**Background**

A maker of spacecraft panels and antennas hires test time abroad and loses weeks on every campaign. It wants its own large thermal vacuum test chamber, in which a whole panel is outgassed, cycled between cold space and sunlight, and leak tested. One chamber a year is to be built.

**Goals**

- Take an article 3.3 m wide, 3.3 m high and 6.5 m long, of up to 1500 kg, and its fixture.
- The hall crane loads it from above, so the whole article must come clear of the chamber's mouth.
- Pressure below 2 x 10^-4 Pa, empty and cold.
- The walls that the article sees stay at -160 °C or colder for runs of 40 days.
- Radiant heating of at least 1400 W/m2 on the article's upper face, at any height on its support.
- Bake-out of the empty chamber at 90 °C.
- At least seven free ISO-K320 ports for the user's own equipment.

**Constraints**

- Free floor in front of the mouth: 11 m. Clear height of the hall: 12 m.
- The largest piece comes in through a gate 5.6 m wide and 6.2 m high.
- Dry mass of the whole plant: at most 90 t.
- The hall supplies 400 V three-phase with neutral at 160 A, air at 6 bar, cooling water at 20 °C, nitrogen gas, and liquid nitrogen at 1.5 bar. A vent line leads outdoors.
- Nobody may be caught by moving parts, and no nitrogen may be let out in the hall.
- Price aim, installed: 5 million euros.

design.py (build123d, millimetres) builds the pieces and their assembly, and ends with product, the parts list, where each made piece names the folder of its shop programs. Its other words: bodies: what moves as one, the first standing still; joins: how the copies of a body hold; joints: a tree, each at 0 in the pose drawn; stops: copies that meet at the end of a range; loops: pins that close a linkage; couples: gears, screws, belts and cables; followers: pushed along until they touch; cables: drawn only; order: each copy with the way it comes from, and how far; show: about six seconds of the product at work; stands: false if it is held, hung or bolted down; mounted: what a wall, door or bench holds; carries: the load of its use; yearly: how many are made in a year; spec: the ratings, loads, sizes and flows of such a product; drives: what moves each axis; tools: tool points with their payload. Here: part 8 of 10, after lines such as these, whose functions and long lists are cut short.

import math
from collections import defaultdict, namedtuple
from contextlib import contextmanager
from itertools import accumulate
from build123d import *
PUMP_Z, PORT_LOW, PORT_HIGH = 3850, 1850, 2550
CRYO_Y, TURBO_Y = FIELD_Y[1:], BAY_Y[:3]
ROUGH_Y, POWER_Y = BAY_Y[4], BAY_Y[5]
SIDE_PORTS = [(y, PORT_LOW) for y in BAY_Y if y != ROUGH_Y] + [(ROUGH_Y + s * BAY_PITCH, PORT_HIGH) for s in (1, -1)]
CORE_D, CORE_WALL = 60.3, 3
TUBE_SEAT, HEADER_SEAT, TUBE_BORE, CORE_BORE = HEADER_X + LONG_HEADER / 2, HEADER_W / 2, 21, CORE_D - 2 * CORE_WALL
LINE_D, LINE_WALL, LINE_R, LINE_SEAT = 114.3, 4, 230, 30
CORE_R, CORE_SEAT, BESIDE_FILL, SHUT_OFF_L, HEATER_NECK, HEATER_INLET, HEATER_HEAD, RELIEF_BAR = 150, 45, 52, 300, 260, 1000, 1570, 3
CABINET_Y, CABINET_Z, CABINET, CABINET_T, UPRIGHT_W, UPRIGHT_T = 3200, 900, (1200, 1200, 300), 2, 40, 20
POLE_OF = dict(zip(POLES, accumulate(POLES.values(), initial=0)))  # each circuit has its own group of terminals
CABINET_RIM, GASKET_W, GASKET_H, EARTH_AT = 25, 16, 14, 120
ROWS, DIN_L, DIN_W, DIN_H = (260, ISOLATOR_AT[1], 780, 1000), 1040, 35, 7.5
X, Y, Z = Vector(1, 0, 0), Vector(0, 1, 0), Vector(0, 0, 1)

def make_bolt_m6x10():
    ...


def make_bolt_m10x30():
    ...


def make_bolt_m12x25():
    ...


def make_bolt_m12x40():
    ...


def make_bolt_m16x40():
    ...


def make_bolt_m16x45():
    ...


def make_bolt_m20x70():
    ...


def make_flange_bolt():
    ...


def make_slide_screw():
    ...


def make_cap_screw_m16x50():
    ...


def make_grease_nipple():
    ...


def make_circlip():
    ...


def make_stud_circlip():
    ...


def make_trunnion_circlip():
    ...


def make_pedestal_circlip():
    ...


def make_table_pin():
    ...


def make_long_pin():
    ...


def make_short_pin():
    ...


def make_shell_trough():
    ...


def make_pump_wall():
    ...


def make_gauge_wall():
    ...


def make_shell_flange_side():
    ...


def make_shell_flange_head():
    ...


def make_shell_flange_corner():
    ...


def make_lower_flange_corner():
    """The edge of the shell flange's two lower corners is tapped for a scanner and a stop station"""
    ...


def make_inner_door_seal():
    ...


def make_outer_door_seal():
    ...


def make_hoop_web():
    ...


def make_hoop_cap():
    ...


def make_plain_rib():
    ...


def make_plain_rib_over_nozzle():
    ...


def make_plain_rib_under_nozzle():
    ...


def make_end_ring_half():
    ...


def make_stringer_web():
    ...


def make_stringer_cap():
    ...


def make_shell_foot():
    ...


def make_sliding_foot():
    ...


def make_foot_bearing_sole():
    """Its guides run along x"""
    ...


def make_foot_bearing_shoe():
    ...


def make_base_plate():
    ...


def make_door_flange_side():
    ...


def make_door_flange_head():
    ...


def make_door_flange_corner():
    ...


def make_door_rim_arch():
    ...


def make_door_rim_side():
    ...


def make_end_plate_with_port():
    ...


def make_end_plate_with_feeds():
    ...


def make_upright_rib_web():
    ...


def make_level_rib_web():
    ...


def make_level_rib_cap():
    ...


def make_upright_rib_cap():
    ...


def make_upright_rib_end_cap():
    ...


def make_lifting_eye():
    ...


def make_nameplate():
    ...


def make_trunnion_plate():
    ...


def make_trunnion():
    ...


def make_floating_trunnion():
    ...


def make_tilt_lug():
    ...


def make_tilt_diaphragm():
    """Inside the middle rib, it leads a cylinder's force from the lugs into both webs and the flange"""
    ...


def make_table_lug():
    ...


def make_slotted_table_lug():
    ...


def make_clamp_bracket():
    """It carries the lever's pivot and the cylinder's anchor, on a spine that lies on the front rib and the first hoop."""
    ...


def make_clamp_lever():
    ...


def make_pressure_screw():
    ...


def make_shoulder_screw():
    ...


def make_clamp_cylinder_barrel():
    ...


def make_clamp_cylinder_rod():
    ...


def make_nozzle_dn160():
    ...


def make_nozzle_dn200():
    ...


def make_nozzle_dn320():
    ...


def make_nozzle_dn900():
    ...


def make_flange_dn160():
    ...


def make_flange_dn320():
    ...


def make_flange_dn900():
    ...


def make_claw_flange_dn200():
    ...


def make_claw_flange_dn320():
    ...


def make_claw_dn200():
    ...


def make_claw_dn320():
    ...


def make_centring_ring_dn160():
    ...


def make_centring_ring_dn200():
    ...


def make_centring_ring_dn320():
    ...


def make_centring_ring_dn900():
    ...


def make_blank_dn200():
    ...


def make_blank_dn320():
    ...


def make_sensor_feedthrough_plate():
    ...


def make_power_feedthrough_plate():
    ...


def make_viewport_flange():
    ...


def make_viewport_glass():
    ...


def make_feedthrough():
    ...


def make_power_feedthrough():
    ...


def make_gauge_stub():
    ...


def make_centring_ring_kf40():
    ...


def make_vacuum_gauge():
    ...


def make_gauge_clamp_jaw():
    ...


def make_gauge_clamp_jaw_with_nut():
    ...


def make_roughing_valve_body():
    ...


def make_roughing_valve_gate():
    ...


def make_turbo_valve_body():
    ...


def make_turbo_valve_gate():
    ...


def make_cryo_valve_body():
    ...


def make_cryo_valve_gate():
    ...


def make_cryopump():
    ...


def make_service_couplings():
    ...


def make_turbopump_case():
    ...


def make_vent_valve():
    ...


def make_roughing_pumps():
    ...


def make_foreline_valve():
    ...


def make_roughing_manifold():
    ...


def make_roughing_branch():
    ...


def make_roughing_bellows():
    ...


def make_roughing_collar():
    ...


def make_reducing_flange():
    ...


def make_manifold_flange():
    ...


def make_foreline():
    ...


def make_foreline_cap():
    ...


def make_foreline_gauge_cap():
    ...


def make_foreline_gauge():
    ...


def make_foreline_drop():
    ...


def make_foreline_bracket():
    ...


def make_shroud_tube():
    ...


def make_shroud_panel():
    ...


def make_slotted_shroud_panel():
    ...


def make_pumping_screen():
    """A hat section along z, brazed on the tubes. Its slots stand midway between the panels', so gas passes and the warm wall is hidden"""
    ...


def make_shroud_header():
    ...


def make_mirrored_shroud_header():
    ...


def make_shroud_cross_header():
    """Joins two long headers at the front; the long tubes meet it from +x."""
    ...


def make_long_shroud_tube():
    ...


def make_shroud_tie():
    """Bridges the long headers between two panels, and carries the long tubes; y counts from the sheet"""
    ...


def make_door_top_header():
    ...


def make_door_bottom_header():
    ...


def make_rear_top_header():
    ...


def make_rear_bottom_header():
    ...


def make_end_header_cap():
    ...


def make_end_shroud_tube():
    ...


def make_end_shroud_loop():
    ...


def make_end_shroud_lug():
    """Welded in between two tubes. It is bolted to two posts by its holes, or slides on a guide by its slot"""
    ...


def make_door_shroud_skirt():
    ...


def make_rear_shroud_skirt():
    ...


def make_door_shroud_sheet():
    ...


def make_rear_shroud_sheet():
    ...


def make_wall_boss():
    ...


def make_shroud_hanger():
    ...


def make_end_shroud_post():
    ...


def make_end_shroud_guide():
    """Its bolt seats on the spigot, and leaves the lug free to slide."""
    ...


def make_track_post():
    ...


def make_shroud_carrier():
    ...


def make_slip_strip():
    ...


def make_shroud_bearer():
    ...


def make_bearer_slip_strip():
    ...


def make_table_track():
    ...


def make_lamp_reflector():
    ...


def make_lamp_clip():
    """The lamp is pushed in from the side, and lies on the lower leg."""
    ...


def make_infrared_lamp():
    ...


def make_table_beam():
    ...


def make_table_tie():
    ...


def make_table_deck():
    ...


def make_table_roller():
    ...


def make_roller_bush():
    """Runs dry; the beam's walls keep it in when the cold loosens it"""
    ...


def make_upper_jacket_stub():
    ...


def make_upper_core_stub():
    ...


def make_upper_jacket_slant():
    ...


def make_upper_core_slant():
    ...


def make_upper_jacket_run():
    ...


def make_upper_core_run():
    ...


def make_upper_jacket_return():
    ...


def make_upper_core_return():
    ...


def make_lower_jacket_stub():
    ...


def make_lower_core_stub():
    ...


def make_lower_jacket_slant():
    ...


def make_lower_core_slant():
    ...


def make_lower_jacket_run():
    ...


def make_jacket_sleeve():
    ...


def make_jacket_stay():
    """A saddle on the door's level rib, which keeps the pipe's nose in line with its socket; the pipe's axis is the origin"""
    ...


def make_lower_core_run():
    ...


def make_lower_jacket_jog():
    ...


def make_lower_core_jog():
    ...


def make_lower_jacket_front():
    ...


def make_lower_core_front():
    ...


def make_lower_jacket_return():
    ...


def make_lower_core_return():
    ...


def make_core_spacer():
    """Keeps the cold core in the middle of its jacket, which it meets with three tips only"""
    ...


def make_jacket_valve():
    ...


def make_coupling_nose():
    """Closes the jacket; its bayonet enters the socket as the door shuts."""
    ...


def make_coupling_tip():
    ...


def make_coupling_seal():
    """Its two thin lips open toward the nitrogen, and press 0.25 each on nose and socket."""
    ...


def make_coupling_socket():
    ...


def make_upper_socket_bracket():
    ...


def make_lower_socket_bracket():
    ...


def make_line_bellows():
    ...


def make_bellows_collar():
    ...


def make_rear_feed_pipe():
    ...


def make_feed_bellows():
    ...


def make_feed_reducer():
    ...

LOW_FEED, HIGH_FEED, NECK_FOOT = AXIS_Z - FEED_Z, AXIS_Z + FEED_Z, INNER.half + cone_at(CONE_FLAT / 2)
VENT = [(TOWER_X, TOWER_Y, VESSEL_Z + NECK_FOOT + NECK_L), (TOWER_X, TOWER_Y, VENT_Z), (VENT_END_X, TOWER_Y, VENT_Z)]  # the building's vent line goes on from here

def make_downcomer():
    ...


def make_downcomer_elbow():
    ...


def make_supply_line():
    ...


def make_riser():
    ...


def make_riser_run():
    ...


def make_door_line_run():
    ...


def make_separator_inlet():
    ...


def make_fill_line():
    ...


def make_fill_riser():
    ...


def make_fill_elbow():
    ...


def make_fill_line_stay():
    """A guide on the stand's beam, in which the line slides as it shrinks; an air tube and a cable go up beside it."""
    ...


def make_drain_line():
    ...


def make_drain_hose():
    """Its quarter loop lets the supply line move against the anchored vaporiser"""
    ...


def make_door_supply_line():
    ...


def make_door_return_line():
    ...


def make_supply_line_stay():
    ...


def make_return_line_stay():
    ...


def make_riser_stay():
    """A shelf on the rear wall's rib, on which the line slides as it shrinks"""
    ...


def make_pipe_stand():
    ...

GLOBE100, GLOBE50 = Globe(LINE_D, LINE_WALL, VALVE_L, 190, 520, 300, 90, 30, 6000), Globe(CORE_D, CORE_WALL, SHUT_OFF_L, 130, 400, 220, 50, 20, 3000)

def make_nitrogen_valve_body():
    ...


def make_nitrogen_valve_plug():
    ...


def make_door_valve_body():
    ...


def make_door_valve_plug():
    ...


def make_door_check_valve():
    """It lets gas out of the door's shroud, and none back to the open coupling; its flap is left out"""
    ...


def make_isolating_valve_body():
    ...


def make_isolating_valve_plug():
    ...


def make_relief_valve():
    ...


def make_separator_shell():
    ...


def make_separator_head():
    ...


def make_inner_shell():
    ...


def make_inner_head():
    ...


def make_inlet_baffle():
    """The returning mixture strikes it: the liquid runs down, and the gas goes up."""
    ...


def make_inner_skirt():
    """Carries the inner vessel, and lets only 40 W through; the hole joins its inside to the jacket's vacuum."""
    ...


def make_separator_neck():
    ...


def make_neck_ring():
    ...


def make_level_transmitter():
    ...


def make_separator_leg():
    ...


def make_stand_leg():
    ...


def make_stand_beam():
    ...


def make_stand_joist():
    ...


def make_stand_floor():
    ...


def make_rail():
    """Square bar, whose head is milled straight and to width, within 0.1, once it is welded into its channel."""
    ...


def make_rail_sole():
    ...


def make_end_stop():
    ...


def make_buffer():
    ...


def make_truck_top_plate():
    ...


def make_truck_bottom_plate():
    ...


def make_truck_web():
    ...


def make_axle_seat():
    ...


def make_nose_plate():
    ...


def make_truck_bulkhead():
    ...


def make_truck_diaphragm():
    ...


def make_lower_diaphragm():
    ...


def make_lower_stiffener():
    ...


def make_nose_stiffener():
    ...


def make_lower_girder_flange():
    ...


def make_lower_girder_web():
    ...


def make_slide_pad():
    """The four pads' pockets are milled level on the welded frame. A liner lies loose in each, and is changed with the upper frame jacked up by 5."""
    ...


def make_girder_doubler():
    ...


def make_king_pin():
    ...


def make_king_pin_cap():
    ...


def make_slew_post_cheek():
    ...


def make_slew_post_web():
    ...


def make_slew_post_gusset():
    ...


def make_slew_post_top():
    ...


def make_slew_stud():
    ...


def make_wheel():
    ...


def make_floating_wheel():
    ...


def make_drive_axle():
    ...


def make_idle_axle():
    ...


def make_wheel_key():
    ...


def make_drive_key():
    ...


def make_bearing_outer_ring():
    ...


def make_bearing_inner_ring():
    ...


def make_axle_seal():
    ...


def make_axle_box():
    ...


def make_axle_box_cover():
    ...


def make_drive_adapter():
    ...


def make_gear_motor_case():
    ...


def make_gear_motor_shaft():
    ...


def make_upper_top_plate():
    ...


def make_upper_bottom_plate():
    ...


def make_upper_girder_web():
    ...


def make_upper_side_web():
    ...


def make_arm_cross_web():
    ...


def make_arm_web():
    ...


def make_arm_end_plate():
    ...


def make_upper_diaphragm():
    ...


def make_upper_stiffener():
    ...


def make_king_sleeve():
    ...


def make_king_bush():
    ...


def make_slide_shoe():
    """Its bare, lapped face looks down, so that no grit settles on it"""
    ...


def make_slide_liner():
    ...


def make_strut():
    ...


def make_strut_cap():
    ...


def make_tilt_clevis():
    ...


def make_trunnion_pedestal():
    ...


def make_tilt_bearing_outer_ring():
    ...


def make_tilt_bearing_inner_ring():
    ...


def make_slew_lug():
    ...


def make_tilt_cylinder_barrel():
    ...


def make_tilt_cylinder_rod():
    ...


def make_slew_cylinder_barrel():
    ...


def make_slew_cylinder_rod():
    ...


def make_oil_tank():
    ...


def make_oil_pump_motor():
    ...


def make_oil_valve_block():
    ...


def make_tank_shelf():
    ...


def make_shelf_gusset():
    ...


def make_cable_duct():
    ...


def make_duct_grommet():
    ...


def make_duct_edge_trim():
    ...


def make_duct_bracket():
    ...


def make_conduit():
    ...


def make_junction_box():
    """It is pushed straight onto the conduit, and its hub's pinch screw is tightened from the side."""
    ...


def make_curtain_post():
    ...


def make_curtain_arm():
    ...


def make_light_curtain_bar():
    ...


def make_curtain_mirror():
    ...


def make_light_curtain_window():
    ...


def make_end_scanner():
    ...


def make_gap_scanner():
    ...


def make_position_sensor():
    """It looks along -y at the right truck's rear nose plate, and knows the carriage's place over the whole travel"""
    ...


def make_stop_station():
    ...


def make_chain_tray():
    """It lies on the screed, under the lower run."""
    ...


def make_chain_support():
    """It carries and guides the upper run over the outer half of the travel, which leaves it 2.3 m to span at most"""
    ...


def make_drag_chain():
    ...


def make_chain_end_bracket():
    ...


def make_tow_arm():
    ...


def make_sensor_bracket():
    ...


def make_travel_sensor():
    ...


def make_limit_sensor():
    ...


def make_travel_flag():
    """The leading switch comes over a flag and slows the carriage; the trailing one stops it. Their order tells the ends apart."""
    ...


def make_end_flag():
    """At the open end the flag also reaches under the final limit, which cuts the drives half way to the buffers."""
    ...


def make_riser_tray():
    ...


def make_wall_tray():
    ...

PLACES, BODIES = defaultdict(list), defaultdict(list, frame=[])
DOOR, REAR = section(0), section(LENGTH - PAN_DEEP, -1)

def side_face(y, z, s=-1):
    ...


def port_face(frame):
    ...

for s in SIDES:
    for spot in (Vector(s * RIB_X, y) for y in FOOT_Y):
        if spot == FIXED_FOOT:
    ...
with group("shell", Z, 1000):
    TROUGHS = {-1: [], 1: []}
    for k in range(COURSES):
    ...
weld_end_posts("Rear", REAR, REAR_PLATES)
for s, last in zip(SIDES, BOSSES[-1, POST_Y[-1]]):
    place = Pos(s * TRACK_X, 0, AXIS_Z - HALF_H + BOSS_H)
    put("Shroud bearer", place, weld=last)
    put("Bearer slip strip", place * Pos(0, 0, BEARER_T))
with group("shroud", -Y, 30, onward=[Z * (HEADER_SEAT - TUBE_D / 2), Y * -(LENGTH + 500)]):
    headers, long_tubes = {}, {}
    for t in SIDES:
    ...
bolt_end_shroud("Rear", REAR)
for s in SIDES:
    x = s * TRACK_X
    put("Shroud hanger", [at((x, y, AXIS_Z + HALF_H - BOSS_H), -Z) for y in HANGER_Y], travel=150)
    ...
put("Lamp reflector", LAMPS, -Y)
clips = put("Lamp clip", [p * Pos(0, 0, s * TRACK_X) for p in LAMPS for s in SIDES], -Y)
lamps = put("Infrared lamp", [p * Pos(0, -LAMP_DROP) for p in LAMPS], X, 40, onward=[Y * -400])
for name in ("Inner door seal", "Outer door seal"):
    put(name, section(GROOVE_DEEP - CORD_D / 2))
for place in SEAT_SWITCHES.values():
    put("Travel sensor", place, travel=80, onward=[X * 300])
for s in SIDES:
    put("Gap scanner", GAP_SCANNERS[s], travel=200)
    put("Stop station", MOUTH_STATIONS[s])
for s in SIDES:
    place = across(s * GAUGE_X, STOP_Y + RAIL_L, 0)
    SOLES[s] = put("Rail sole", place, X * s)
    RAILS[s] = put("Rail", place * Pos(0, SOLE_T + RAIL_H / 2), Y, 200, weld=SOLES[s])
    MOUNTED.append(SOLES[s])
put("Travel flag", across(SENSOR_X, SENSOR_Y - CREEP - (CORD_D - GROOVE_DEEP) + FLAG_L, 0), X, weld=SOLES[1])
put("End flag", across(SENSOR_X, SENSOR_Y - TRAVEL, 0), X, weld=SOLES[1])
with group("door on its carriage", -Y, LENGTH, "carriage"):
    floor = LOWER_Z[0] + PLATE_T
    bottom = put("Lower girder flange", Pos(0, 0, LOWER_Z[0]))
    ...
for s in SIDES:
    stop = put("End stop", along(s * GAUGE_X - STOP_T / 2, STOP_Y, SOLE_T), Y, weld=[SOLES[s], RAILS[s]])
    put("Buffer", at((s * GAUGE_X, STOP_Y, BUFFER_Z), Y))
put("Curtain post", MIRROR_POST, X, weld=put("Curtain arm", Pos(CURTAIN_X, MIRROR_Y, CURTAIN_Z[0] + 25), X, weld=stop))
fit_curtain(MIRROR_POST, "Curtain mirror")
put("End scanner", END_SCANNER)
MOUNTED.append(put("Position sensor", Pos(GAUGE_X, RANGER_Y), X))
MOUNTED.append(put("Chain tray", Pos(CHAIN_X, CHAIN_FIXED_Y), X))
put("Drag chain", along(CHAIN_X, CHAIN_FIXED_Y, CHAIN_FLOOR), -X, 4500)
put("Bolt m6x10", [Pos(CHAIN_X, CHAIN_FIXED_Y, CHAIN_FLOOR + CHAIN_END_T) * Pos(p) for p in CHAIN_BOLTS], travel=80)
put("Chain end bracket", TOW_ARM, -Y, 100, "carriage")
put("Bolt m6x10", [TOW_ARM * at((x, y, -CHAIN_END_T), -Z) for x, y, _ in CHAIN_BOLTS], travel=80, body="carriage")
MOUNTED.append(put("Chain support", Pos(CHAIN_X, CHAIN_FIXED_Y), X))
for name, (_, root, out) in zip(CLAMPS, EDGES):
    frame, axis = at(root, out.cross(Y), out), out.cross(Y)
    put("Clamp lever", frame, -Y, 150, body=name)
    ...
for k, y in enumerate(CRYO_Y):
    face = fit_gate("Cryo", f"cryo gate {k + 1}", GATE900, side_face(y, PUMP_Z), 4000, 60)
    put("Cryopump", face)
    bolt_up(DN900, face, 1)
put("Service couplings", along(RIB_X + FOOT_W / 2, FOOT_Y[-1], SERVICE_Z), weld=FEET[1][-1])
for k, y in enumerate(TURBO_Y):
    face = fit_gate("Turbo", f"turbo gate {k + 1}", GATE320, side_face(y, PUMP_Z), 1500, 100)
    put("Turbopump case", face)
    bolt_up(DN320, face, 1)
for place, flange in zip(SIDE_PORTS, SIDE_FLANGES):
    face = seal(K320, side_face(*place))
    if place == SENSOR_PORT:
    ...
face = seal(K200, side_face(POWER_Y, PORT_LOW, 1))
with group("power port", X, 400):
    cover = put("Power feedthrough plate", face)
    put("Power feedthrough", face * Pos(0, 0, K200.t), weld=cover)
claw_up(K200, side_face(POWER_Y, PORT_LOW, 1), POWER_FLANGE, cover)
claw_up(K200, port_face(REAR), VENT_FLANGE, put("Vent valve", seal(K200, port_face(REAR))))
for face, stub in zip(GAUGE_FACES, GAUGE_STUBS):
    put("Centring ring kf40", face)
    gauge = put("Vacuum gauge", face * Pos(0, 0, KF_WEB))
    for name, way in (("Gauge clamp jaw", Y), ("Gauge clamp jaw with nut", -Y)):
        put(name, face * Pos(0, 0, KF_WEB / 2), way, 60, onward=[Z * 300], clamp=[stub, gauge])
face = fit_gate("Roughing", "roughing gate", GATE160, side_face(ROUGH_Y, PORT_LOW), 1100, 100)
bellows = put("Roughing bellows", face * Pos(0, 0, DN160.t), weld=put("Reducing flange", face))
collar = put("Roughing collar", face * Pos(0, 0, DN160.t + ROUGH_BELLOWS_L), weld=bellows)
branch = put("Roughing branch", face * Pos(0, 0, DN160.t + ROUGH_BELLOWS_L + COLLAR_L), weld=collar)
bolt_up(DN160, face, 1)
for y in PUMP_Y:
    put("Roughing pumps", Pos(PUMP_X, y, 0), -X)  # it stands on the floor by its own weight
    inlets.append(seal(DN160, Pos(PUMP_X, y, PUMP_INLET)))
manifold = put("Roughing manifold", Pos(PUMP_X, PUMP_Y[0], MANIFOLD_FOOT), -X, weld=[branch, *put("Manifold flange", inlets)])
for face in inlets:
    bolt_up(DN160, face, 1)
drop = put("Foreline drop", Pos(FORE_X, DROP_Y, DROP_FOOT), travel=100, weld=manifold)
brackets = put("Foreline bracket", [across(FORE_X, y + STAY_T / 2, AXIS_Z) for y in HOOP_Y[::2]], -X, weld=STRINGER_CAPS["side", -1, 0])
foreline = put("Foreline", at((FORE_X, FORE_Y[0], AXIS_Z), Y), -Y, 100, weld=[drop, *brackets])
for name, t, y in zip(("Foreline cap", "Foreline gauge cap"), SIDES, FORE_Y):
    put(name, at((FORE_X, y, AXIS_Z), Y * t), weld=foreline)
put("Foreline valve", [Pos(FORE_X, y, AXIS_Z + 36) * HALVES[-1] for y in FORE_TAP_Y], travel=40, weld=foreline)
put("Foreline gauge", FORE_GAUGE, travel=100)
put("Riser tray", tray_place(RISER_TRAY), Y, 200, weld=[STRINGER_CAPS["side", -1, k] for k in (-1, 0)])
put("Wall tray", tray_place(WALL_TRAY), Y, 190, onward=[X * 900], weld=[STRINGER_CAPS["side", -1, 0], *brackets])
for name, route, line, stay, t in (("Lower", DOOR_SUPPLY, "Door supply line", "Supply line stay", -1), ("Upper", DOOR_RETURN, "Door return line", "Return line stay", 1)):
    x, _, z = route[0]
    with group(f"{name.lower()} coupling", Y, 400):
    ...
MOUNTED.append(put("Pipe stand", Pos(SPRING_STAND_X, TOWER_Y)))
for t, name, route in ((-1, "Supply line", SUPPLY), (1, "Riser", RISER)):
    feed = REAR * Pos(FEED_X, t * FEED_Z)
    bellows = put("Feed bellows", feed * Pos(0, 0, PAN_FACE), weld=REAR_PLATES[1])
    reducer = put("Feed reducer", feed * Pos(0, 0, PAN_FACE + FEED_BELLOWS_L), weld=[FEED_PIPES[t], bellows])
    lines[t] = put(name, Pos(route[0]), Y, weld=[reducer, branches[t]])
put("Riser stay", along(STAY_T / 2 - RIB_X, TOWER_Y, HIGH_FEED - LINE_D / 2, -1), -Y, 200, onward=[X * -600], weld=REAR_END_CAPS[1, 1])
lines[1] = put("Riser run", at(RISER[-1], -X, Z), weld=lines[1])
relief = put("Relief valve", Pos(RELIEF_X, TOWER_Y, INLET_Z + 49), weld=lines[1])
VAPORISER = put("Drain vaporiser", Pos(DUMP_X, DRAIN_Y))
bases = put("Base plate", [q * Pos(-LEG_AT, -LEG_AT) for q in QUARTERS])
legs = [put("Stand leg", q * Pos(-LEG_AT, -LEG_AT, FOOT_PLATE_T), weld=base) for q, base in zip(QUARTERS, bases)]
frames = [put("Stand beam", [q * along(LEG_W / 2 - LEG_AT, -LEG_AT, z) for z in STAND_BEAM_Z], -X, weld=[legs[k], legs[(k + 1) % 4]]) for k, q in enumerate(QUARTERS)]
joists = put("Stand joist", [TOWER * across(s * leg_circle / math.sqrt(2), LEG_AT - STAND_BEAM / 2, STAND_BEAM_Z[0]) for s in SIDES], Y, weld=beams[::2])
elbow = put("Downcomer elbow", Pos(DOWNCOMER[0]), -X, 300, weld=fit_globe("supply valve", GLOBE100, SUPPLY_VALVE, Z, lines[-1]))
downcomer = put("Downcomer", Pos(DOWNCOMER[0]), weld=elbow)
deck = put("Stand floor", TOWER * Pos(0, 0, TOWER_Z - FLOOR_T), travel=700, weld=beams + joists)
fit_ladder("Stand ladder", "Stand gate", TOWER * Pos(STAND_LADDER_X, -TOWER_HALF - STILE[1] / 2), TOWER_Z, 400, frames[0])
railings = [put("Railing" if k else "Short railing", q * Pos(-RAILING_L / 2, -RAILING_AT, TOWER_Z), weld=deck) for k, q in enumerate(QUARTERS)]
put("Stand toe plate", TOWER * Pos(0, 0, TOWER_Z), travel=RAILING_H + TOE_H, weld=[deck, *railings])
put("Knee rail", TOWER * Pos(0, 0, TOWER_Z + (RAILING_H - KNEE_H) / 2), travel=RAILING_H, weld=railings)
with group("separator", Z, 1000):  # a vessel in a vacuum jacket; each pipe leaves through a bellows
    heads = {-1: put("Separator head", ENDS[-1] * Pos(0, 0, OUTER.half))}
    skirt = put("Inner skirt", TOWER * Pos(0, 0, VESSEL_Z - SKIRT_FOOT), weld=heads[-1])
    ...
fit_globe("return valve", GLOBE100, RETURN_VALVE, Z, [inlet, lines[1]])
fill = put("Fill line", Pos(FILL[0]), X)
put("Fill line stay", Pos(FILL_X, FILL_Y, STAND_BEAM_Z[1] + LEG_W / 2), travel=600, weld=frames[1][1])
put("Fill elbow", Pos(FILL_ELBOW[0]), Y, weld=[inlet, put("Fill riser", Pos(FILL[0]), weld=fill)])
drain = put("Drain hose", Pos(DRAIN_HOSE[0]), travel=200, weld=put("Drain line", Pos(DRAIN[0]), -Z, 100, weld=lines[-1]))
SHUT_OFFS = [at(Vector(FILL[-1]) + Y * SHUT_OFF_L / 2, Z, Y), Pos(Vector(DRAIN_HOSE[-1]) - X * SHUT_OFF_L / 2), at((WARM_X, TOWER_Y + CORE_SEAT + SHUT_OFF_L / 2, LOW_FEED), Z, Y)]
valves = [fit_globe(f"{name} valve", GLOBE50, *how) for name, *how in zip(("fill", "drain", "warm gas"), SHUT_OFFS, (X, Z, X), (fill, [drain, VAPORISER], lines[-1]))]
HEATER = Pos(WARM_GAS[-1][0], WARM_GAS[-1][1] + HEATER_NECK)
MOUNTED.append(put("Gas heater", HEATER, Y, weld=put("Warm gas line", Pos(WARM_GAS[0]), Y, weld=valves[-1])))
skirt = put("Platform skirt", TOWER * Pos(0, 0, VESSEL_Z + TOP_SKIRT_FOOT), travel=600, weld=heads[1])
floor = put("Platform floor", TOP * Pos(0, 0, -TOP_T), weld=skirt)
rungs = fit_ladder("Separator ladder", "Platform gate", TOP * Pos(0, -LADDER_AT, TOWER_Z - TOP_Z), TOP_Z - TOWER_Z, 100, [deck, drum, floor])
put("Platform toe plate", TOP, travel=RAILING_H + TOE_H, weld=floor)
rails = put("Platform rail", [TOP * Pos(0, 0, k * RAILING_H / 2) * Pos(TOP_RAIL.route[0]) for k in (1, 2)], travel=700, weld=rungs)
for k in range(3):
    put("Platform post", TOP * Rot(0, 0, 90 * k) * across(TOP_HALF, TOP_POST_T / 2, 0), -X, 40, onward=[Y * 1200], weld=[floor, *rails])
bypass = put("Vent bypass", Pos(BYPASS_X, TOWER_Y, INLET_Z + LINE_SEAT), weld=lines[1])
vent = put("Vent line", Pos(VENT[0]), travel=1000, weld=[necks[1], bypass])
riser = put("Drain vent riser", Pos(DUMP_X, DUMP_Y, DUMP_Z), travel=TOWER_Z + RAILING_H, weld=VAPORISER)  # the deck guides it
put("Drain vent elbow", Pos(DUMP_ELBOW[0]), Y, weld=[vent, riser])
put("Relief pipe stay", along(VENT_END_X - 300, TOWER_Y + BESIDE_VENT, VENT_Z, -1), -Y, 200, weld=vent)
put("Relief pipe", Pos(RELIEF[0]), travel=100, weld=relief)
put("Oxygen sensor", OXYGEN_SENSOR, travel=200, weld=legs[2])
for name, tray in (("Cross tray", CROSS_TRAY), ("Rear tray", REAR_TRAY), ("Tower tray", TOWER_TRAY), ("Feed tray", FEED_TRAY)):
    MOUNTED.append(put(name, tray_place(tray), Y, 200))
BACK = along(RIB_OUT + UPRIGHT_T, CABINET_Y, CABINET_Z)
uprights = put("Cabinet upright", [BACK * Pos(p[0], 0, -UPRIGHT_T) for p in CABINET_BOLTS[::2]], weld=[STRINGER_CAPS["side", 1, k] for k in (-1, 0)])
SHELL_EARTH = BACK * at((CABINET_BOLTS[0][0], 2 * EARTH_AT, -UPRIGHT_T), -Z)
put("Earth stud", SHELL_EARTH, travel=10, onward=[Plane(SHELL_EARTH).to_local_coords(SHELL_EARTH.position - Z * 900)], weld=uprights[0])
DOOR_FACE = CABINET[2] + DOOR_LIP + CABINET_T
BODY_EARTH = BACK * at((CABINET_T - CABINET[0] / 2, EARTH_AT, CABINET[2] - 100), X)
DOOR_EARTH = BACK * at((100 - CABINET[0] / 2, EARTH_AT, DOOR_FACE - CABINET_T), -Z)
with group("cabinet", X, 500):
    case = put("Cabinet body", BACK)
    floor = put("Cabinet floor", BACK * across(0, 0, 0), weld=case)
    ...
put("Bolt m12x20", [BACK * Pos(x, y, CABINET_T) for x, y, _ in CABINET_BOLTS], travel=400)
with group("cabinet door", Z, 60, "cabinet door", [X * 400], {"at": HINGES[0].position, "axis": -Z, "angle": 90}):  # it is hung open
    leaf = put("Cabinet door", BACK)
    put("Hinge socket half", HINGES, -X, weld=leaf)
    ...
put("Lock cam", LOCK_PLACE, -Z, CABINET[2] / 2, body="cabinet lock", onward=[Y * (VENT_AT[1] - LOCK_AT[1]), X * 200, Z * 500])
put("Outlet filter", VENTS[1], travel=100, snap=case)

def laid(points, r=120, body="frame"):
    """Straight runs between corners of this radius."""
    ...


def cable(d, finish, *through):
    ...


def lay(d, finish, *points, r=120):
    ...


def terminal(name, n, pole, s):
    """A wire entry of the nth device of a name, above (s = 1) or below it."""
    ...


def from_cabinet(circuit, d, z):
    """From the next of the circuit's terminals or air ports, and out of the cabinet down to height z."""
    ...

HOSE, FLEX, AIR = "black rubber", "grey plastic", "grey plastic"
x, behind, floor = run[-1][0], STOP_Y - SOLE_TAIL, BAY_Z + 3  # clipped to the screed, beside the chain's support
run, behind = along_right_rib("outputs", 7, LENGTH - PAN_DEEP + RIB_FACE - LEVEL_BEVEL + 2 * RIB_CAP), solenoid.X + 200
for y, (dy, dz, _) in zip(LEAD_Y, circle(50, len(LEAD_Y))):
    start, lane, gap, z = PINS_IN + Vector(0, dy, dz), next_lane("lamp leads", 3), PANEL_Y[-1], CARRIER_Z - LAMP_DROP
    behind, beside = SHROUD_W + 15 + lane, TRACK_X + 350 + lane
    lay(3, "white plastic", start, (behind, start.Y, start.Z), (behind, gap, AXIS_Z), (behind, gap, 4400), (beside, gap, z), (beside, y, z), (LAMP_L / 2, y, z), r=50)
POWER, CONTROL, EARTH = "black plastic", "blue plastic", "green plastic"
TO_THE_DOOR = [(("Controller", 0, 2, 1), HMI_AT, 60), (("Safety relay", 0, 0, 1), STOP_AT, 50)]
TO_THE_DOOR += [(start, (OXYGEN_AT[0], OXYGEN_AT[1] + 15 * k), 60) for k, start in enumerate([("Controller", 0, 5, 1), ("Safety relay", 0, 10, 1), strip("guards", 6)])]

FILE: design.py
for start, (x, y), deep in TO_THE_DOOR:  # twisting along its hinge
    a, edge, lane = terminal(*start)[0], 2 * CABINET_RIM - CABINET[0] / 2, ROWS[-1] + 110
    between, loom = (ROWS[0] + ROWS[1]) / 2, -DIN_L / 2 - 10
    rise = [(a.X, lane, a.Z), (edge, lane, a.Z)] if a.Y > between else [(a.X, between, a.Z), (loom, between, a.Z), (loom, lane, a.Z)]
    fixed = [a, *rise, (edge, lane, CABINET[2] - 20), (edge, lane - 150, CABINET[2] - 20)]
    moving = [(edge, y + 100, CABINET[2] + 5), (edge, y, CABINET[2] + 5), (edge + 60, y, DOOR_FACE - deep - 25), (x, y, DOOR_FACE - deep - 25), (x, y, DOOR_FACE - deep)]
    cable(6, FLEX, *[point for body, run in (("frame", fixed), ("cabinet door", moving)) for point in laid([(BACK * Pos(p)).position for p in run], 25, body)])
earth, lug = terminal("Terminal strip", 0, POLE_OF["earth"], -1)[0], Pos(0, 0, 16)
cable(8, EARTH, *laid([(BACK * Pos(p)).position for p in (earth, (earth.X, EARTH_AT, earth.Z), (earth.X, EARTH_AT, CABINET[2] - 100))] + [(BODY_EARTH * lug).position], 30))
behind = (SHELL_EARTH * Pos(0, 0, 80)).position
lay(8, EARTH, *from_cabinet("earth", 8, 760), (behind.X, behind.Y, 760), behind, (SHELL_EARTH * lug).position, r=50)  # bonds the shell, and the lamps in it
slack = BACK * Pos(70 - CABINET[0] / 2, EARTH_AT - 70, CABINET[2] - 60)
cable(6, EARTH, ("frame", (BODY_EARTH * lug).position, Y), ("frame", slack.position, X), ("cabinet door", (DOOR_EARTH * lug).position, X))


def flow(medium, inlet, valve):
    """From an inlet through its valve, the shrouds and the separator to the vent."""
    return {"of": medium, "bar": RELIEF_BAR, "in": inlet, "out": Vector(VENT[-1]) - X * LINE_D, "open": {valve: GLOBE50.lift}, "shut": {valve: 0}, "bore": TUBE_BORE - 1}


SPEC = {
    "grams": 75_000_000,
    "mates": [
        [SIDE_FLANGES[1], "ISO-K320 flange", side_face(*SIDE_PORTS[1]).position, -X],
        [TURBO_FLANGES[0], "ISO-F320 flange", side_face(TURBO_Y[0], PUMP_Z).position, -X],
        [ROUGH_FLANGE, "ISO-F160 flange", side_face(ROUGH_Y, PORT_LOW).position, -X],
        [DOOR_PORT_FLANGE, "ISO-K200 flange", port_face(DOOR).position, -Y],
        [POWER_FLANGE, "ISO-K200 flange", side_face(POWER_Y, PORT_LOW, 1).position, X],
        [VENT_FLANGE, "ISO-K200 flange", port_face(REAR).position, Y],
        [GAUGE_STUBS[0], "KF40 flange", GAUGE_FACES[0].position, X],
    ],
    "vacuum": [*TROUGHS[-1], *TROUGHS[1], *WALLS.values(), *REAR_PLATES.values(), *DOOR_PLATES.values()],
    "flows": [
        flow("liquid nitrogen", (SHUT_OFFS[0] * Pos(SHUT_OFF_L / 2 - CORE_D, 0)).position, "fill valve"),
        flow("nitrogen", (HEATER * Pos(HEATER_INLET, 0, LOW_FEED + HEATER_NECK - CORE_D)).position, "warm gas valve"),
    ],
    "loads": [{"in": inner, "bar": RELIEF_BAR}],
    "mbar": 1.3e-6,
    "bake_c": 100,
    "range_c": [-180, 150],
    "hot": {lamp: 800 for lamp in lamps} | {"Gas heater-1": 180},
    "volts": 400,
    "watts": 100_000,
}


def placed(part, piece):
    return [place * part for place in PLACES[piece]]


def as_data(value):
    """Vectors and tuples as plain lists."""
    if isinstance(value, dict):
        return {key: as_data(entry) for key, entry in value.items()}
    if isinstance(value, (list, tuple, Vector)):
        return [as_data(entry) for entry in value]
    return round(value, 6) if isinstance(value, float) else value


if __name__ == "__main__":
    assembly = Compound(children=[
        *placed(make_base_plate(), "Base plate"),  # Base plate
        *placed(make_shell_foot(), "Shell foot"),  # Shell foot
        *placed(make_foot_bearing_sole(), "Foot bearing sole"),  # Foot bearing sole
        *placed(make_foot_bearing_shoe(), "Foot bearing shoe"),  # Foot bearing shoe
        *placed(make_sliding_foot(), "Sliding foot"),  # Sliding foot
        *placed(make_shell_trough(), "Shell trough"),  # Shell trough
        *placed(make_pump_wall(), "Pump wall"),  # Pump wall
        *placed(make_gauge_wall(), "Gauge wall"),  # Gauge wall
        *placed(make_hoop_web(), "Hoop web"),  # Hoop web
        *placed(make_plain_rib(), "Plain rib"),  # Plain rib
        *placed(make_plain_rib_over_nozzle(), "Plain rib over nozzle"),  # Plain rib over nozzle
        *placed(make_plain_rib_under_nozzle(), "Plain rib under nozzle"),  # Plain rib under nozzle
        *placed(make_stringer_web(), "Stringer web"),  # Stringer web
        *placed(make_hoop_cap(), "Hoop cap"),  # Hoop cap
        *placed(make_stringer_cap(), "Stringer cap"),  # Stringer cap
        *placed(make_end_ring_half(), "End ring half"),  # End ring half
        *placed(make_wall_boss(), "Wall boss"),  # Wall boss
        *placed(make_shell_flange_side(), "Shell flange side"),  # Shell flange side
        *placed(make_shell_flange_corner(), "Shell flange corner"),  # Shell flange corner
        *placed(make_lower_flange_corner(), "Lower flange corner"),  # Lower flange corner
        *placed(make_shell_flange_head(), "Shell flange head"),  # Shell flange head
        *placed(make_clamp_bracket(), "Clamp bracket"),  # Clamp bracket
        *placed(make_end_plate_with_port(), "End plate with port"),  # End plate with port
        *placed(make_end_plate_with_feeds(), "End plate with feeds"),  # End plate with feeds
        *placed(make_upright_rib_web(), "Upright rib web"),  # Upright rib web
        *placed(make_level_rib_web(), "Level rib web"),  # Level rib web
        *placed(make_level_rib_cap(), "Level rib cap"),  # Level rib cap
        *placed(make_upright_rib_cap(), "Upright rib cap"),  # Upright rib cap
        *placed(make_upright_rib_end_cap(), "Upright rib end cap"),  # Upright rib end cap
        *placed(make_nozzle_dn900(), "Nozzle dn900"),  # Nozzle dn900
        *placed(make_flange_dn900(), "Flange dn900"),  # Flange dn900
        *placed(make_nozzle_dn320(), "Nozzle dn320"),  # Nozzle dn320
        *placed(make_flange_dn320(), "Flange dn320"),  # Flange dn320
        *placed(make_claw_flange_dn320(), "Claw flange dn320"),  # Claw flange dn320
        *placed(make_nozzle_dn160(), "Nozzle dn160"),  # Nozzle dn160
        *placed(make_flange_dn160(), "Flange dn160"),  # Flange dn160
        *placed(make_nozzle_dn200(), "Nozzle dn200"),  # Nozzle dn200
        *placed(make_claw_flange_dn200(), "Claw flange dn200"),  # Claw flange dn200
        *placed(make_gauge_stub(), "Gauge stub"),  # Gauge stub
        *placed(make_end_shroud_post(), "End shroud post"),  # End shroud post
        *placed(make_end_shroud_guide(), "End shroud guide"),  # End shroud guide
        *placed(make_rear_bottom_header(), "Rear bottom header"),  # Rear bottom header
        *placed(make_end_shroud_tube(), "End shroud tube"),  # End shroud tube
        *placed(make_rear_top_header(), "Rear top header"),  # Rear top header
        *placed(make_end_header_cap(), "End header cap"),  # End header cap
        *placed(make_end_shroud_loop(), "End shroud loop"),  # End shroud loop
        *placed(make_rear_shroud_sheet(), "Rear shroud sheet"),  # Rear shroud sheet
        *placed(make_rear_shroud_skirt(), "Rear shroud skirt"),  # Rear shroud skirt
        *placed(make_end_shroud_lug(), "End shroud lug"),  # End shroud lug
        *placed(make_pumping_screen(), "Pumping screen"),  # Pumping screen
        *placed(make_flange_bolt(), "Flange bolt"),  # Flange bolt
        *placed(make_shroud_bearer(), "Shroud bearer"),  # Shroud bearer
        *placed(make_bearer_slip_strip(), "Bearer slip strip"),  # Bearer slip strip
        *placed(make_shroud_cross_header(), "Shroud cross header"),  # Shroud cross header
        *placed(make_mirrored_shroud_header(), "Mirrored shroud header"),  # Mirrored shroud header
        *placed(make_long_shroud_tube(), "Long shroud tube"),  # Long shroud tube
        *placed(make_shroud_header(), "Shroud header"),  # Shroud header
        *placed(make_shroud_tie(), "Shroud tie"),  # Shroud tie
        *placed(make_shroud_tube(), "Shroud tube"),  # Shroud tube
        *placed(make_shroud_panel(), "Shroud panel"),  # Shroud panel
        *placed(make_slotted_shroud_panel(), "Slotted shroud panel"),  # Slotted shroud panel
        *placed(make_shroud_hanger(), "Shroud hanger"),  # Shroud hanger
        *placed(make_slip_strip(), "Slip strip"),  # Slip strip
        *placed(make_shroud_carrier(), "Shroud carrier"),  # Shroud carrier
        *placed(make_slide_screw(), "Slide screw"),  # Slide screw
        *placed(make_track_post(), "Track post"),  # Track post
        *placed(make_table_track(), "Table track"),  # Table track
        *placed(make_lamp_reflector(), "Lamp reflector"),  # Lamp reflector
        *placed(make_lamp_clip(), "Lamp clip"),  # Lamp clip
        *placed(make_infrared_lamp(), "Infrared lamp"),  # Infrared lamp
        *placed(make_inner_door_seal(), "Inner door seal"),  # Inner door seal
        *placed(make_outer_door_seal(), "Outer door seal"),  # Outer door seal
        *placed(make_travel_sensor(), "Travel sensor"),  # Travel sensor
        *placed(make_gap_scanner(), "Gap scanner"),  # Gap scanner
        *placed(make_stop_station(), "Stop station"),  # Stop station
        *placed(make_rail_sole(), "Rail sole"),  # Rail sole
        *placed(make_rail(), "Rail"),  # Rail
        *placed(make_travel_flag(), "Travel flag"),  # Travel flag
        *placed(make_end_flag(), "End flag"),  # End flag
        *placed(make_lower_girder_flange(), "Lower girder flange"),  # Lower girder flange
        *placed(make_lower_girder_web(), "Lower girder web"),  # Lower girder web
        *placed(make_lower_diaphragm(), "Lower diaphragm"),  # Lower diaphragm
        *placed(make_lower_stiffener(), "Lower stiffener"),  # Lower stiffener
        *placed(make_girder_doubler(), "Girder doubler"),  # Girder doubler
        *placed(make_king_pin(), "King pin"),  # King pin
        *placed(make_truck_bottom_plate(), "Truck bottom plate"),  # Truck bottom plate
        *placed(make_truck_web(), "Truck web"),  # Truck web
        *placed(make_truck_diaphragm(), "Truck diaphragm"),  # Truck diaphragm
        *placed(make_truck_top_plate(), "Truck top plate"),  # Truck top plate
        *placed(make_axle_seat(), "Axle seat"),  # Axle seat
        *placed(make_truck_bulkhead(), "Truck bulkhead"),  # Truck bulkhead
        *placed(make_nose_plate(), "Nose plate"),  # Nose plate
        *placed(make_nose_stiffener(), "Nose stiffener"),  # Nose stiffener
        *placed(make_slide_pad(), "Slide pad"),  # Slide pad
        *placed(make_slew_post_web(), "Slew post web"),  # Slew post web
        *placed(make_slew_post_cheek(), "Slew post cheek"),  # Slew post cheek
        *placed(make_slew_post_gusset(), "Slew post gusset"),  # Slew post gusset
        *placed(make_slew_post_top(), "Slew post top"),  # Slew post top
        *placed(make_slew_stud(), "Slew stud"),  # Slew stud
        *placed(make_tow_arm(), "Tow arm"),  # Tow arm
        *placed(make_sensor_bracket(), "Sensor bracket"),  # Sensor bracket
        *placed(make_limit_sensor(), "Limit sensor"),  # Limit sensor
        *placed(make_curtain_post(), "Curtain post"),  # Curtain post
        *placed(make_drive_axle(), "Drive axle"),  # Drive axle
        *placed(make_wheel_key(), "Wheel key"),  # Wheel key
        *placed(make_wheel(), "Wheel"),  # Wheel
        *placed(make_axle_box(), "Axle box"),  # Axle box
        *placed(make_axle_seal(), "Axle seal"),  # Axle seal
        *placed(make_grease_nipple(), "Grease nipple"),  # Grease nipple
        *placed(make_bearing_outer_ring(), "Bearing outer ring"),  # Bearing outer ring
        *placed(make_bearing_inner_ring(), "Bearing inner ring"),  # Bearing inner ring
        *placed(make_axle_box_cover(), "Axle box cover"),  # Axle box cover
        *placed(make_bolt_m16x40(), "Bolt m16x40"),  # Bolt m16x40
        *placed(make_drive_adapter(), "Drive adapter"),  # Drive adapter
        *placed(make_cap_screw_m16x50(), "Cap screw m16x50"),  # Cap screw m16x50
        *placed(make_drive_key(), "Drive key"),  # Drive key
        *placed(make_gear_motor_case(), "Gear motor case"),  # Gear motor case
        *placed(make_gear_motor_shaft(), "Gear motor shaft"),  # Gear motor shaft
        *placed(make_bolt_m20x70(), "Bolt m20x70"),  # Bolt m20x70
        *placed(make_idle_axle(), "Idle axle"),  # Idle axle
        *placed(make_floating_wheel(), "Floating wheel"),  # Floating wheel
        *placed(make_slide_liner(), "Slide liner"),  # Slide liner
        *placed(make_upper_bottom_plate(), "Upper bottom plate"),  # Upper bottom plate
        *placed(make_upper_girder_web(), "Upper girder web"),  # Upper girder web
        *placed(make_upper_diaphragm(), "Upper diaphragm"),  # Upper diaphragm
        *placed(make_upper_side_web(), "Upper side web"),  # Upper side web
        *placed(make_arm_cross_web(), "Arm cross web"),  # Arm cross web
        *placed(make_arm_web(), "Arm web"),  # Arm web
        *placed(make_arm_end_plate(), "Arm end plate"),  # Arm end plate
        *placed(make_upper_top_plate(), "Upper top plate"),  # Upper top plate
        *placed(make_upper_stiffener(), "Upper stiffener"),  # Upper stiffener
        *placed(make_king_sleeve(), "King sleeve"),  # King sleeve
        *placed(make_slew_lug(), "Slew lug"),  # Slew lug
        *placed(make_tilt_clevis(), "Tilt clevis"),  # Tilt clevis
        *placed(make_tank_shelf(), "Tank shelf"),  # Tank shelf
        *placed(make_shelf_gusset(), "Shelf gusset"),  # Shelf gusset
        *placed(make_duct_bracket(), "Duct bracket"),  # Duct bracket
        *placed(make_cable_duct(), "Cable duct"),  # Cable duct
        *placed(make_conduit(), "Conduit"),  # Conduit
        *placed(make_duct_grommet(), "Duct grommet"),  # Duct grommet
        *placed(make_duct_edge_trim(), "Duct edge trim"),  # Duct edge trim
        *placed(make_slide_shoe(), "Slide shoe"),  # Slide shoe
        *placed(make_king_bush(), "King bush"),  # King bush
        *placed(make_king_pin_cap(), "King pin cap"),  # King pin cap
        *placed(make_door_flange_side(), "Door flange side"),  # Door flange side
        *placed(make_door_flange_corner(), "Door flange corner"),  # Door flange corner
        *placed(make_door_flange_head(), "Door flange head"),  # Door flange head
        *placed(make_door_rim_arch(), "Door rim arch"),  # Door rim arch
        *placed(make_door_rim_side(), "Door rim side"),  # Door rim side
        *placed(make_tilt_diaphragm(), "Tilt diaphragm"),  # Tilt diaphragm
        *placed(make_nameplate(), "Nameplate"),  # Nameplate
        *placed(make_lifting_eye(), "Lifting eye"),  # Lifting eye
        *placed(make_trunnion_plate(), "Trunnion plate"),  # Trunnion plate
        *placed(make_trunnion(), "Trunnion"),  # Trunnion
        *placed(make_tilt_lug(), "Tilt lug"),  # Tilt lug
        *placed(make_floating_trunnion(), "Floating trunnion"),  # Floating trunnion
        *placed(make_table_lug(), "Table lug"),  # Table lug
        *placed(make_slotted_table_lug(), "Slotted table lug"),  # Slotted table lug
        *placed(make_door_bottom_header(), "Door bottom header"),  # Door bottom header
        *placed(make_door_top_header(), "Door top header"),  # Door top header
        *placed(make_door_shroud_sheet(), "Door shroud sheet"),  # Door shroud sheet
        *placed(make_door_shroud_skirt(), "Door shroud skirt"),  # Door shroud skirt
        *placed(make_upper_core_stub(), "Upper core stub"),  # Upper core stub
        *placed(make_upper_jacket_stub(), "Upper jacket stub"),  # Upper jacket stub
        *placed(make_upper_core_slant(), "Upper core slant"),  # Upper core slant
        *placed(make_upper_jacket_slant(), "Upper jacket slant"),  # Upper jacket slant
        *placed(make_upper_core_run(), "Upper core run"),  # Upper core run
        *placed(make_core_spacer(), "Core spacer"),  # Core spacer
        *placed(make_upper_jacket_run(), "Upper jacket run"),  # Upper jacket run
        *placed(make_jacket_valve(), "Jacket valve"),  # Jacket valve
        *placed(make_upper_core_return(), "Upper core return"),  # Upper core return
        *placed(make_upper_jacket_return(), "Upper jacket return"),  # Upper jacket return
        *placed(make_coupling_nose(), "Coupling nose"),  # Coupling nose
        *placed(make_coupling_seal(), "Coupling seal"),  # Coupling seal
        *placed(make_coupling_tip(), "Coupling tip"),  # Coupling tip
        *placed(make_lower_core_stub(), "Lower core stub"),  # Lower core stub
        *placed(make_lower_jacket_stub(), "Lower jacket stub"),  # Lower jacket stub
        *placed(make_lower_core_slant(), "Lower core slant"),  # Lower core slant
        *placed(make_lower_jacket_slant(), "Lower jacket slant"),  # Lower jacket slant
        *placed(make_lower_core_run(), "Lower core run"),  # Lower core run
        *placed(make_lower_jacket_run(), "Lower jacket run"),  # Lower jacket run
        *placed(make_jacket_sleeve(), "Jacket sleeve"),  # Jacket sleeve
        *placed(make_jacket_stay(), "Jacket stay"),  # Jacket stay
        *placed(make_lower_core_jog(), "Lower core jog"),  # Lower core jog
        *placed(make_lower_jacket_jog(), "Lower jacket jog"),  # Lower jacket jog
        *placed(make_lower_core_front(), "Lower core front"),  # Lower core front
        *placed(make_lower_jacket_front(), "Lower jacket front"),  # Lower jacket front
        *placed(make_lower_core_return(), "Lower core return"),  # Lower core return
        *placed(make_lower_jacket_return(), "Lower jacket return"),  # Lower jacket return
        *placed(make_centring_ring_dn200(), "Centring ring dn200"),  # Centring ring dn200
        *placed(make_blank_dn200(), "Blank dn200"),  # Blank dn200
        *placed(make_claw_dn200(), "Claw dn200"),  # Claw dn200
        *placed(make_trunnion_pedestal(), "Trunnion pedestal"),  # Trunnion pedestal
        *placed(make_tilt_bearing_outer_ring(), "Tilt bearing outer ring"),  # Tilt bearing outer ring
        *placed(make_tilt_bearing_inner_ring(), "Tilt bearing inner ring"),  # Tilt bearing inner ring
        *placed(make_pedestal_circlip(), "Pedestal circlip"),  # Pedestal circlip
        *placed(make_trunnion_circlip(), "Trunnion circlip"),  # Trunnion circlip
        *placed(make_strut(), "Strut"),  # Strut
        *placed(make_strut_cap(), "Strut cap"),  # Strut cap
        *placed(make_tilt_cylinder_barrel(), "Tilt cylinder barrel"),  # Tilt cylinder barrel
        *placed(make_tilt_cylinder_rod(), "Tilt cylinder rod"),  # Tilt cylinder rod

        *placed(make_long_pin(), "Long pin"),  # Long pin
        *placed(make_circlip(), "Circlip"),  # Circlip
        *placed(make_short_pin(), "Short pin"),  # Short pin
        *placed(make_slew_cylinder_barrel(), "Slew cylinder barrel"),  # Slew cylinder barrel
        *placed(make_slew_cylinder_rod(), "Slew cylinder rod"),  # Slew cylinder rod
        *placed(make_stud_circlip(), "Stud circlip"),  # Stud circlip
        *placed(make_oil_tank(), "Oil tank"),  # Oil tank
        *placed(make_oil_pump_motor(), "Oil pump motor"),  # Oil pump motor
        *placed(make_oil_valve_block(), "Oil valve block"),  # Oil valve block
        *placed(make_bolt_m12x25(), "Bolt m12x25"),  # Bolt m12x25
        *placed(make_junction_box(), "Junction box"),  # Junction box
        *placed(make_light_curtain_bar(), "Light curtain bar"),  # Light curtain bar
        *placed(make_light_curtain_window(), "Light curtain window"),  # Light curtain window
        *placed(make_bolt_m6x10(), "Bolt m6x10"),  # Bolt m6x10
        *placed(make_table_beam(), "Table beam"),  # Table beam
        *placed(make_table_tie(), "Table tie"),  # Table tie
        *placed(make_table_deck(), "Table deck"),  # Table deck
        *placed(make_table_roller(), "Table roller"),  # Table roller
        *placed(make_roller_bush(), "Roller bush"),  # Roller bush
        *placed(make_table_pin(), "Table pin"),  # Table pin
        *placed(make_end_stop(), "End stop"),  # End stop
        *placed(make_buffer(), "Buffer"),  # Buffer
        *placed(make_curtain_arm(), "Curtain arm"),  # Curtain arm
        *placed(make_curtain_mirror(), "Curtain mirror"),  # Curtain mirror
        *placed(make_end_scanner(), "End scanner"),  # End scanner
        *placed(make_position_sensor(), "Position sensor"),  # Position sensor
        *placed(make_chain_tray(), "Chain tray"),  # Chain tray
        *placed(make_drag_chain(), "Drag chain"),  # Drag chain
        *placed(make_chain_end_bracket(), "Chain end bracket"),  # Chain end bracket
        *placed(make_chain_support(), "Chain support"),  # Chain support
        *placed(make_clamp_lever(), "Clamp lever"),  # Clamp lever
        *placed(make_pressure_screw(), "Pressure screw"),  # Pressure screw
        *placed(make_clamp_cylinder_barrel(), "Clamp cylinder barrel"),  # Clamp cylinder barrel
        *placed(make_clamp_cylinder_rod(), "Clamp cylinder rod"),  # Clamp cylinder rod
        *placed(make_shoulder_screw(), "Shoulder screw"),  # Shoulder screw
        *placed(make_centring_ring_dn900(), "Centring ring dn900"),  # Centring ring dn900
        *placed(make_cryo_valve_body(), "Cryo valve body"),  # Cryo valve body
        *placed(make_cryo_valve_gate(), "Cryo valve gate"),  # Cryo valve gate
        *placed(make_bolt_m16x45(), "Bolt m16x45"),  # Bolt m16x45
        *placed(make_cryopump(), "Cryopump"),  # Cryopump
        *placed(make_service_couplings(), "Service couplings"),  # Service couplings
        *placed(make_centring_ring_dn320(), "Centring ring dn320"),  # Centring ring dn320
        *placed(make_turbo_valve_body(), "Turbo valve body"),  # Turbo valve body
        *placed(make_turbo_valve_gate(), "Turbo valve gate"),  # Turbo valve gate
        *placed(make_bolt_m12x40(), "Bolt m12x40"),  # Bolt m12x40
        *placed(make_turbopump_case(), "Turbopump case"),  # Turbopump case
        *placed(make_sensor_feedthrough_plate(), "Sensor feedthrough plate"),  # Sensor feedthrough plate
        *placed(make_feedthrough(), "Feedthrough"),  # Feedthrough
        *placed(make_claw_dn320(), "Claw dn320"),  # Claw dn320
        *placed(make_blank_dn320(), "Blank dn320"),  # Blank dn320
        *placed(make_viewport_flange(), "Viewport flange"),  # Viewport flange
        *placed(make_viewport_glass(), "Viewport glass"),  # Viewport glass
        *placed(make_power_feedthrough_plate(), "Power feedthrough plate"),  # Power feedthrough plate
        *placed(make_power_feedthrough(), "Power feedthrough"),  # Power feedthrough
        *placed(make_vent_valve(), "Vent valve"),  # Vent valve
        *placed(make_centring_ring_kf40(), "Centring ring kf40"),  # Centring ring kf40
        *placed(make_vacuum_gauge(), "Vacuum gauge"),  # Vacuum gauge
        *placed(make_gauge_clamp_jaw(), "Gauge clamp jaw"),  # Gauge clamp jaw
        *placed(make_gauge_clamp_jaw_with_nut(), "Gauge clamp jaw with nut"),  # Gauge clamp jaw with nut
        *placed(make_centring_ring_dn160(), "Centring ring dn160"),  # Centring ring dn160
        *placed(make_roughing_valve_body(), "Roughing valve body"),  # Roughing valve body
        *placed(make_roughing_valve_gate(), "Roughing valve gate"),  # Roughing valve gate
        *placed(make_bolt_m10x30(), "Bolt m10x30"),  # Bolt m10x30
        *placed(make_reducing_flange(), "Reducing flange"),  # Reducing flange
        *placed(make_roughing_bellows(), "Roughing bellows"),  # Roughing bellows
        *placed(make_roughing_collar(), "Roughing collar"),  # Roughing collar
        *placed(make_roughing_branch(), "Roughing branch"),  # Roughing branch
        *placed(make_roughing_pumps(), "Roughing pumps"),  # Roughing pumps
        *placed(make_manifold_flange(), "Manifold flange"),  # Manifold flange
        *placed(make_roughing_manifold(), "Roughing manifold"),  # Roughing manifold
        *placed(make_foreline_drop(), "Foreline drop"),  # Foreline drop
        *placed(make_foreline_bracket(), "Foreline bracket"),  # Foreline bracket
        *placed(make_foreline(), "Foreline"),  # Foreline
        *placed(make_foreline_cap(), "Foreline cap"),  # Foreline cap
        *placed(make_foreline_gauge_cap(), "Foreline gauge cap"),  # Foreline gauge cap
        *placed(make_foreline_gauge(), "Foreline gauge"),  # Foreline gauge
        *placed(make_foreline_valve(), "Foreline valve"),  # Foreline valve
        *placed(make_riser_tray(), "Riser tray"),  # Riser tray
        *placed(make_wall_tray(), "Wall tray"),  # Wall tray
        *placed(make_lower_socket_bracket(), "Lower socket bracket"),  # Lower socket bracket
        *placed(make_coupling_socket(), "Coupling socket"),  # Coupling socket
        *placed(make_line_bellows(), "Line bellows"),  # Line bellows
        *placed(make_bellows_collar(), "Bellows collar"),  # Bellows collar
        *placed(make_supply_line_stay(), "Supply line stay"),  # Supply line stay
        *placed(make_door_line_run(), "Door line run"),  # Door line run
        *placed(make_door_valve_body(), "Door valve body"),  # Door valve body
        *placed(make_door_valve_plug(), "Door valve plug"),  # Door valve plug
        *placed(make_door_supply_line(), "Door supply line"),  # Door supply line
        *placed(make_upper_socket_bracket(), "Upper socket bracket"),  # Upper socket bracket
        *placed(make_return_line_stay(), "Return line stay"),  # Return line stay
        *placed(make_door_check_valve(), "Door check valve"),  # Door check valve
        *placed(make_door_return_line(), "Door return line"),  # Door return line
        *placed(make_pipe_stand(), "Pipe stand"),  # Pipe stand
        *placed(make_rear_feed_pipe(), "Rear feed pipe"),  # Rear feed pipe
        *placed(make_feed_bellows(), "Feed bellows"),  # Feed bellows
        *placed(make_feed_reducer(), "Feed reducer"),  # Feed reducer
        *placed(make_supply_line(), "Supply line"),  # Supply line
        *placed(make_riser(), "Riser"),  # Riser
        *placed(make_riser_stay(), "Riser stay"),  # Riser stay
        *placed(make_riser_run(), "Riser run"),  # Riser run
        *placed(make_relief_valve(), "Relief valve"),  # Relief valve
        *placed(make_stand_leg(), "Stand leg"),  # Stand leg
        *placed(make_stand_beam(), "Stand beam"),  # Stand beam
        *placed(make_stand_joist(), "Stand joist"),  # Stand joist
        *placed(make_nitrogen_valve_body(), "Nitrogen valve body"),  # Nitrogen valve body
        *placed(make_nitrogen_valve_plug(), "Nitrogen valve plug"),  # Nitrogen valve plug
        *placed(make_downcomer_elbow(), "Downcomer elbow"),  # Downcomer elbow
        *placed(make_downcomer(), "Downcomer"),  # Downcomer
        *placed(make_stand_floor(), "Stand floor"),  # Stand floor
        *placed(make_separator_head(), "Separator head"),  # Separator head
        *placed(make_inner_skirt(), "Inner skirt"),  # Inner skirt
        *placed(make_inner_shell(), "Inner shell"),  # Inner shell
        *placed(make_inlet_baffle(), "Inlet baffle"),  # Inlet baffle
        *placed(make_inner_head(), "Inner head"),  # Inner head
        *placed(make_separator_neck(), "Separator neck"),  # Separator neck
        *placed(make_separator_shell(), "Separator shell"),  # Separator shell
        *placed(make_separator_inlet(), "Separator inlet"),  # Separator inlet
        *placed(make_neck_ring(), "Neck ring"),  # Neck ring
        *placed(make_separator_leg(), "Separator leg"),  # Separator leg
        *placed(make_level_transmitter(), "Level transmitter"),  # Level transmitter
        *placed(make_fill_line(), "Fill line"),  # Fill line
        *placed(make_fill_line_stay(), "Fill line stay"),  # Fill line stay
        *placed(make_fill_riser(), "Fill riser"),  # Fill riser
        *placed(make_fill_elbow(), "Fill elbow"),  # Fill elbow
        *placed(make_drain_line(), "Drain line"),  # Drain line
        *placed(make_drain_hose(), "Drain hose"),  # Drain hose
        *placed(make_isolating_valve_body(), "Isolating valve body"),  # Isolating valve body
        *placed(make_isolating_valve_plug(), "Isolating valve plug"),  # Isolating valve plug
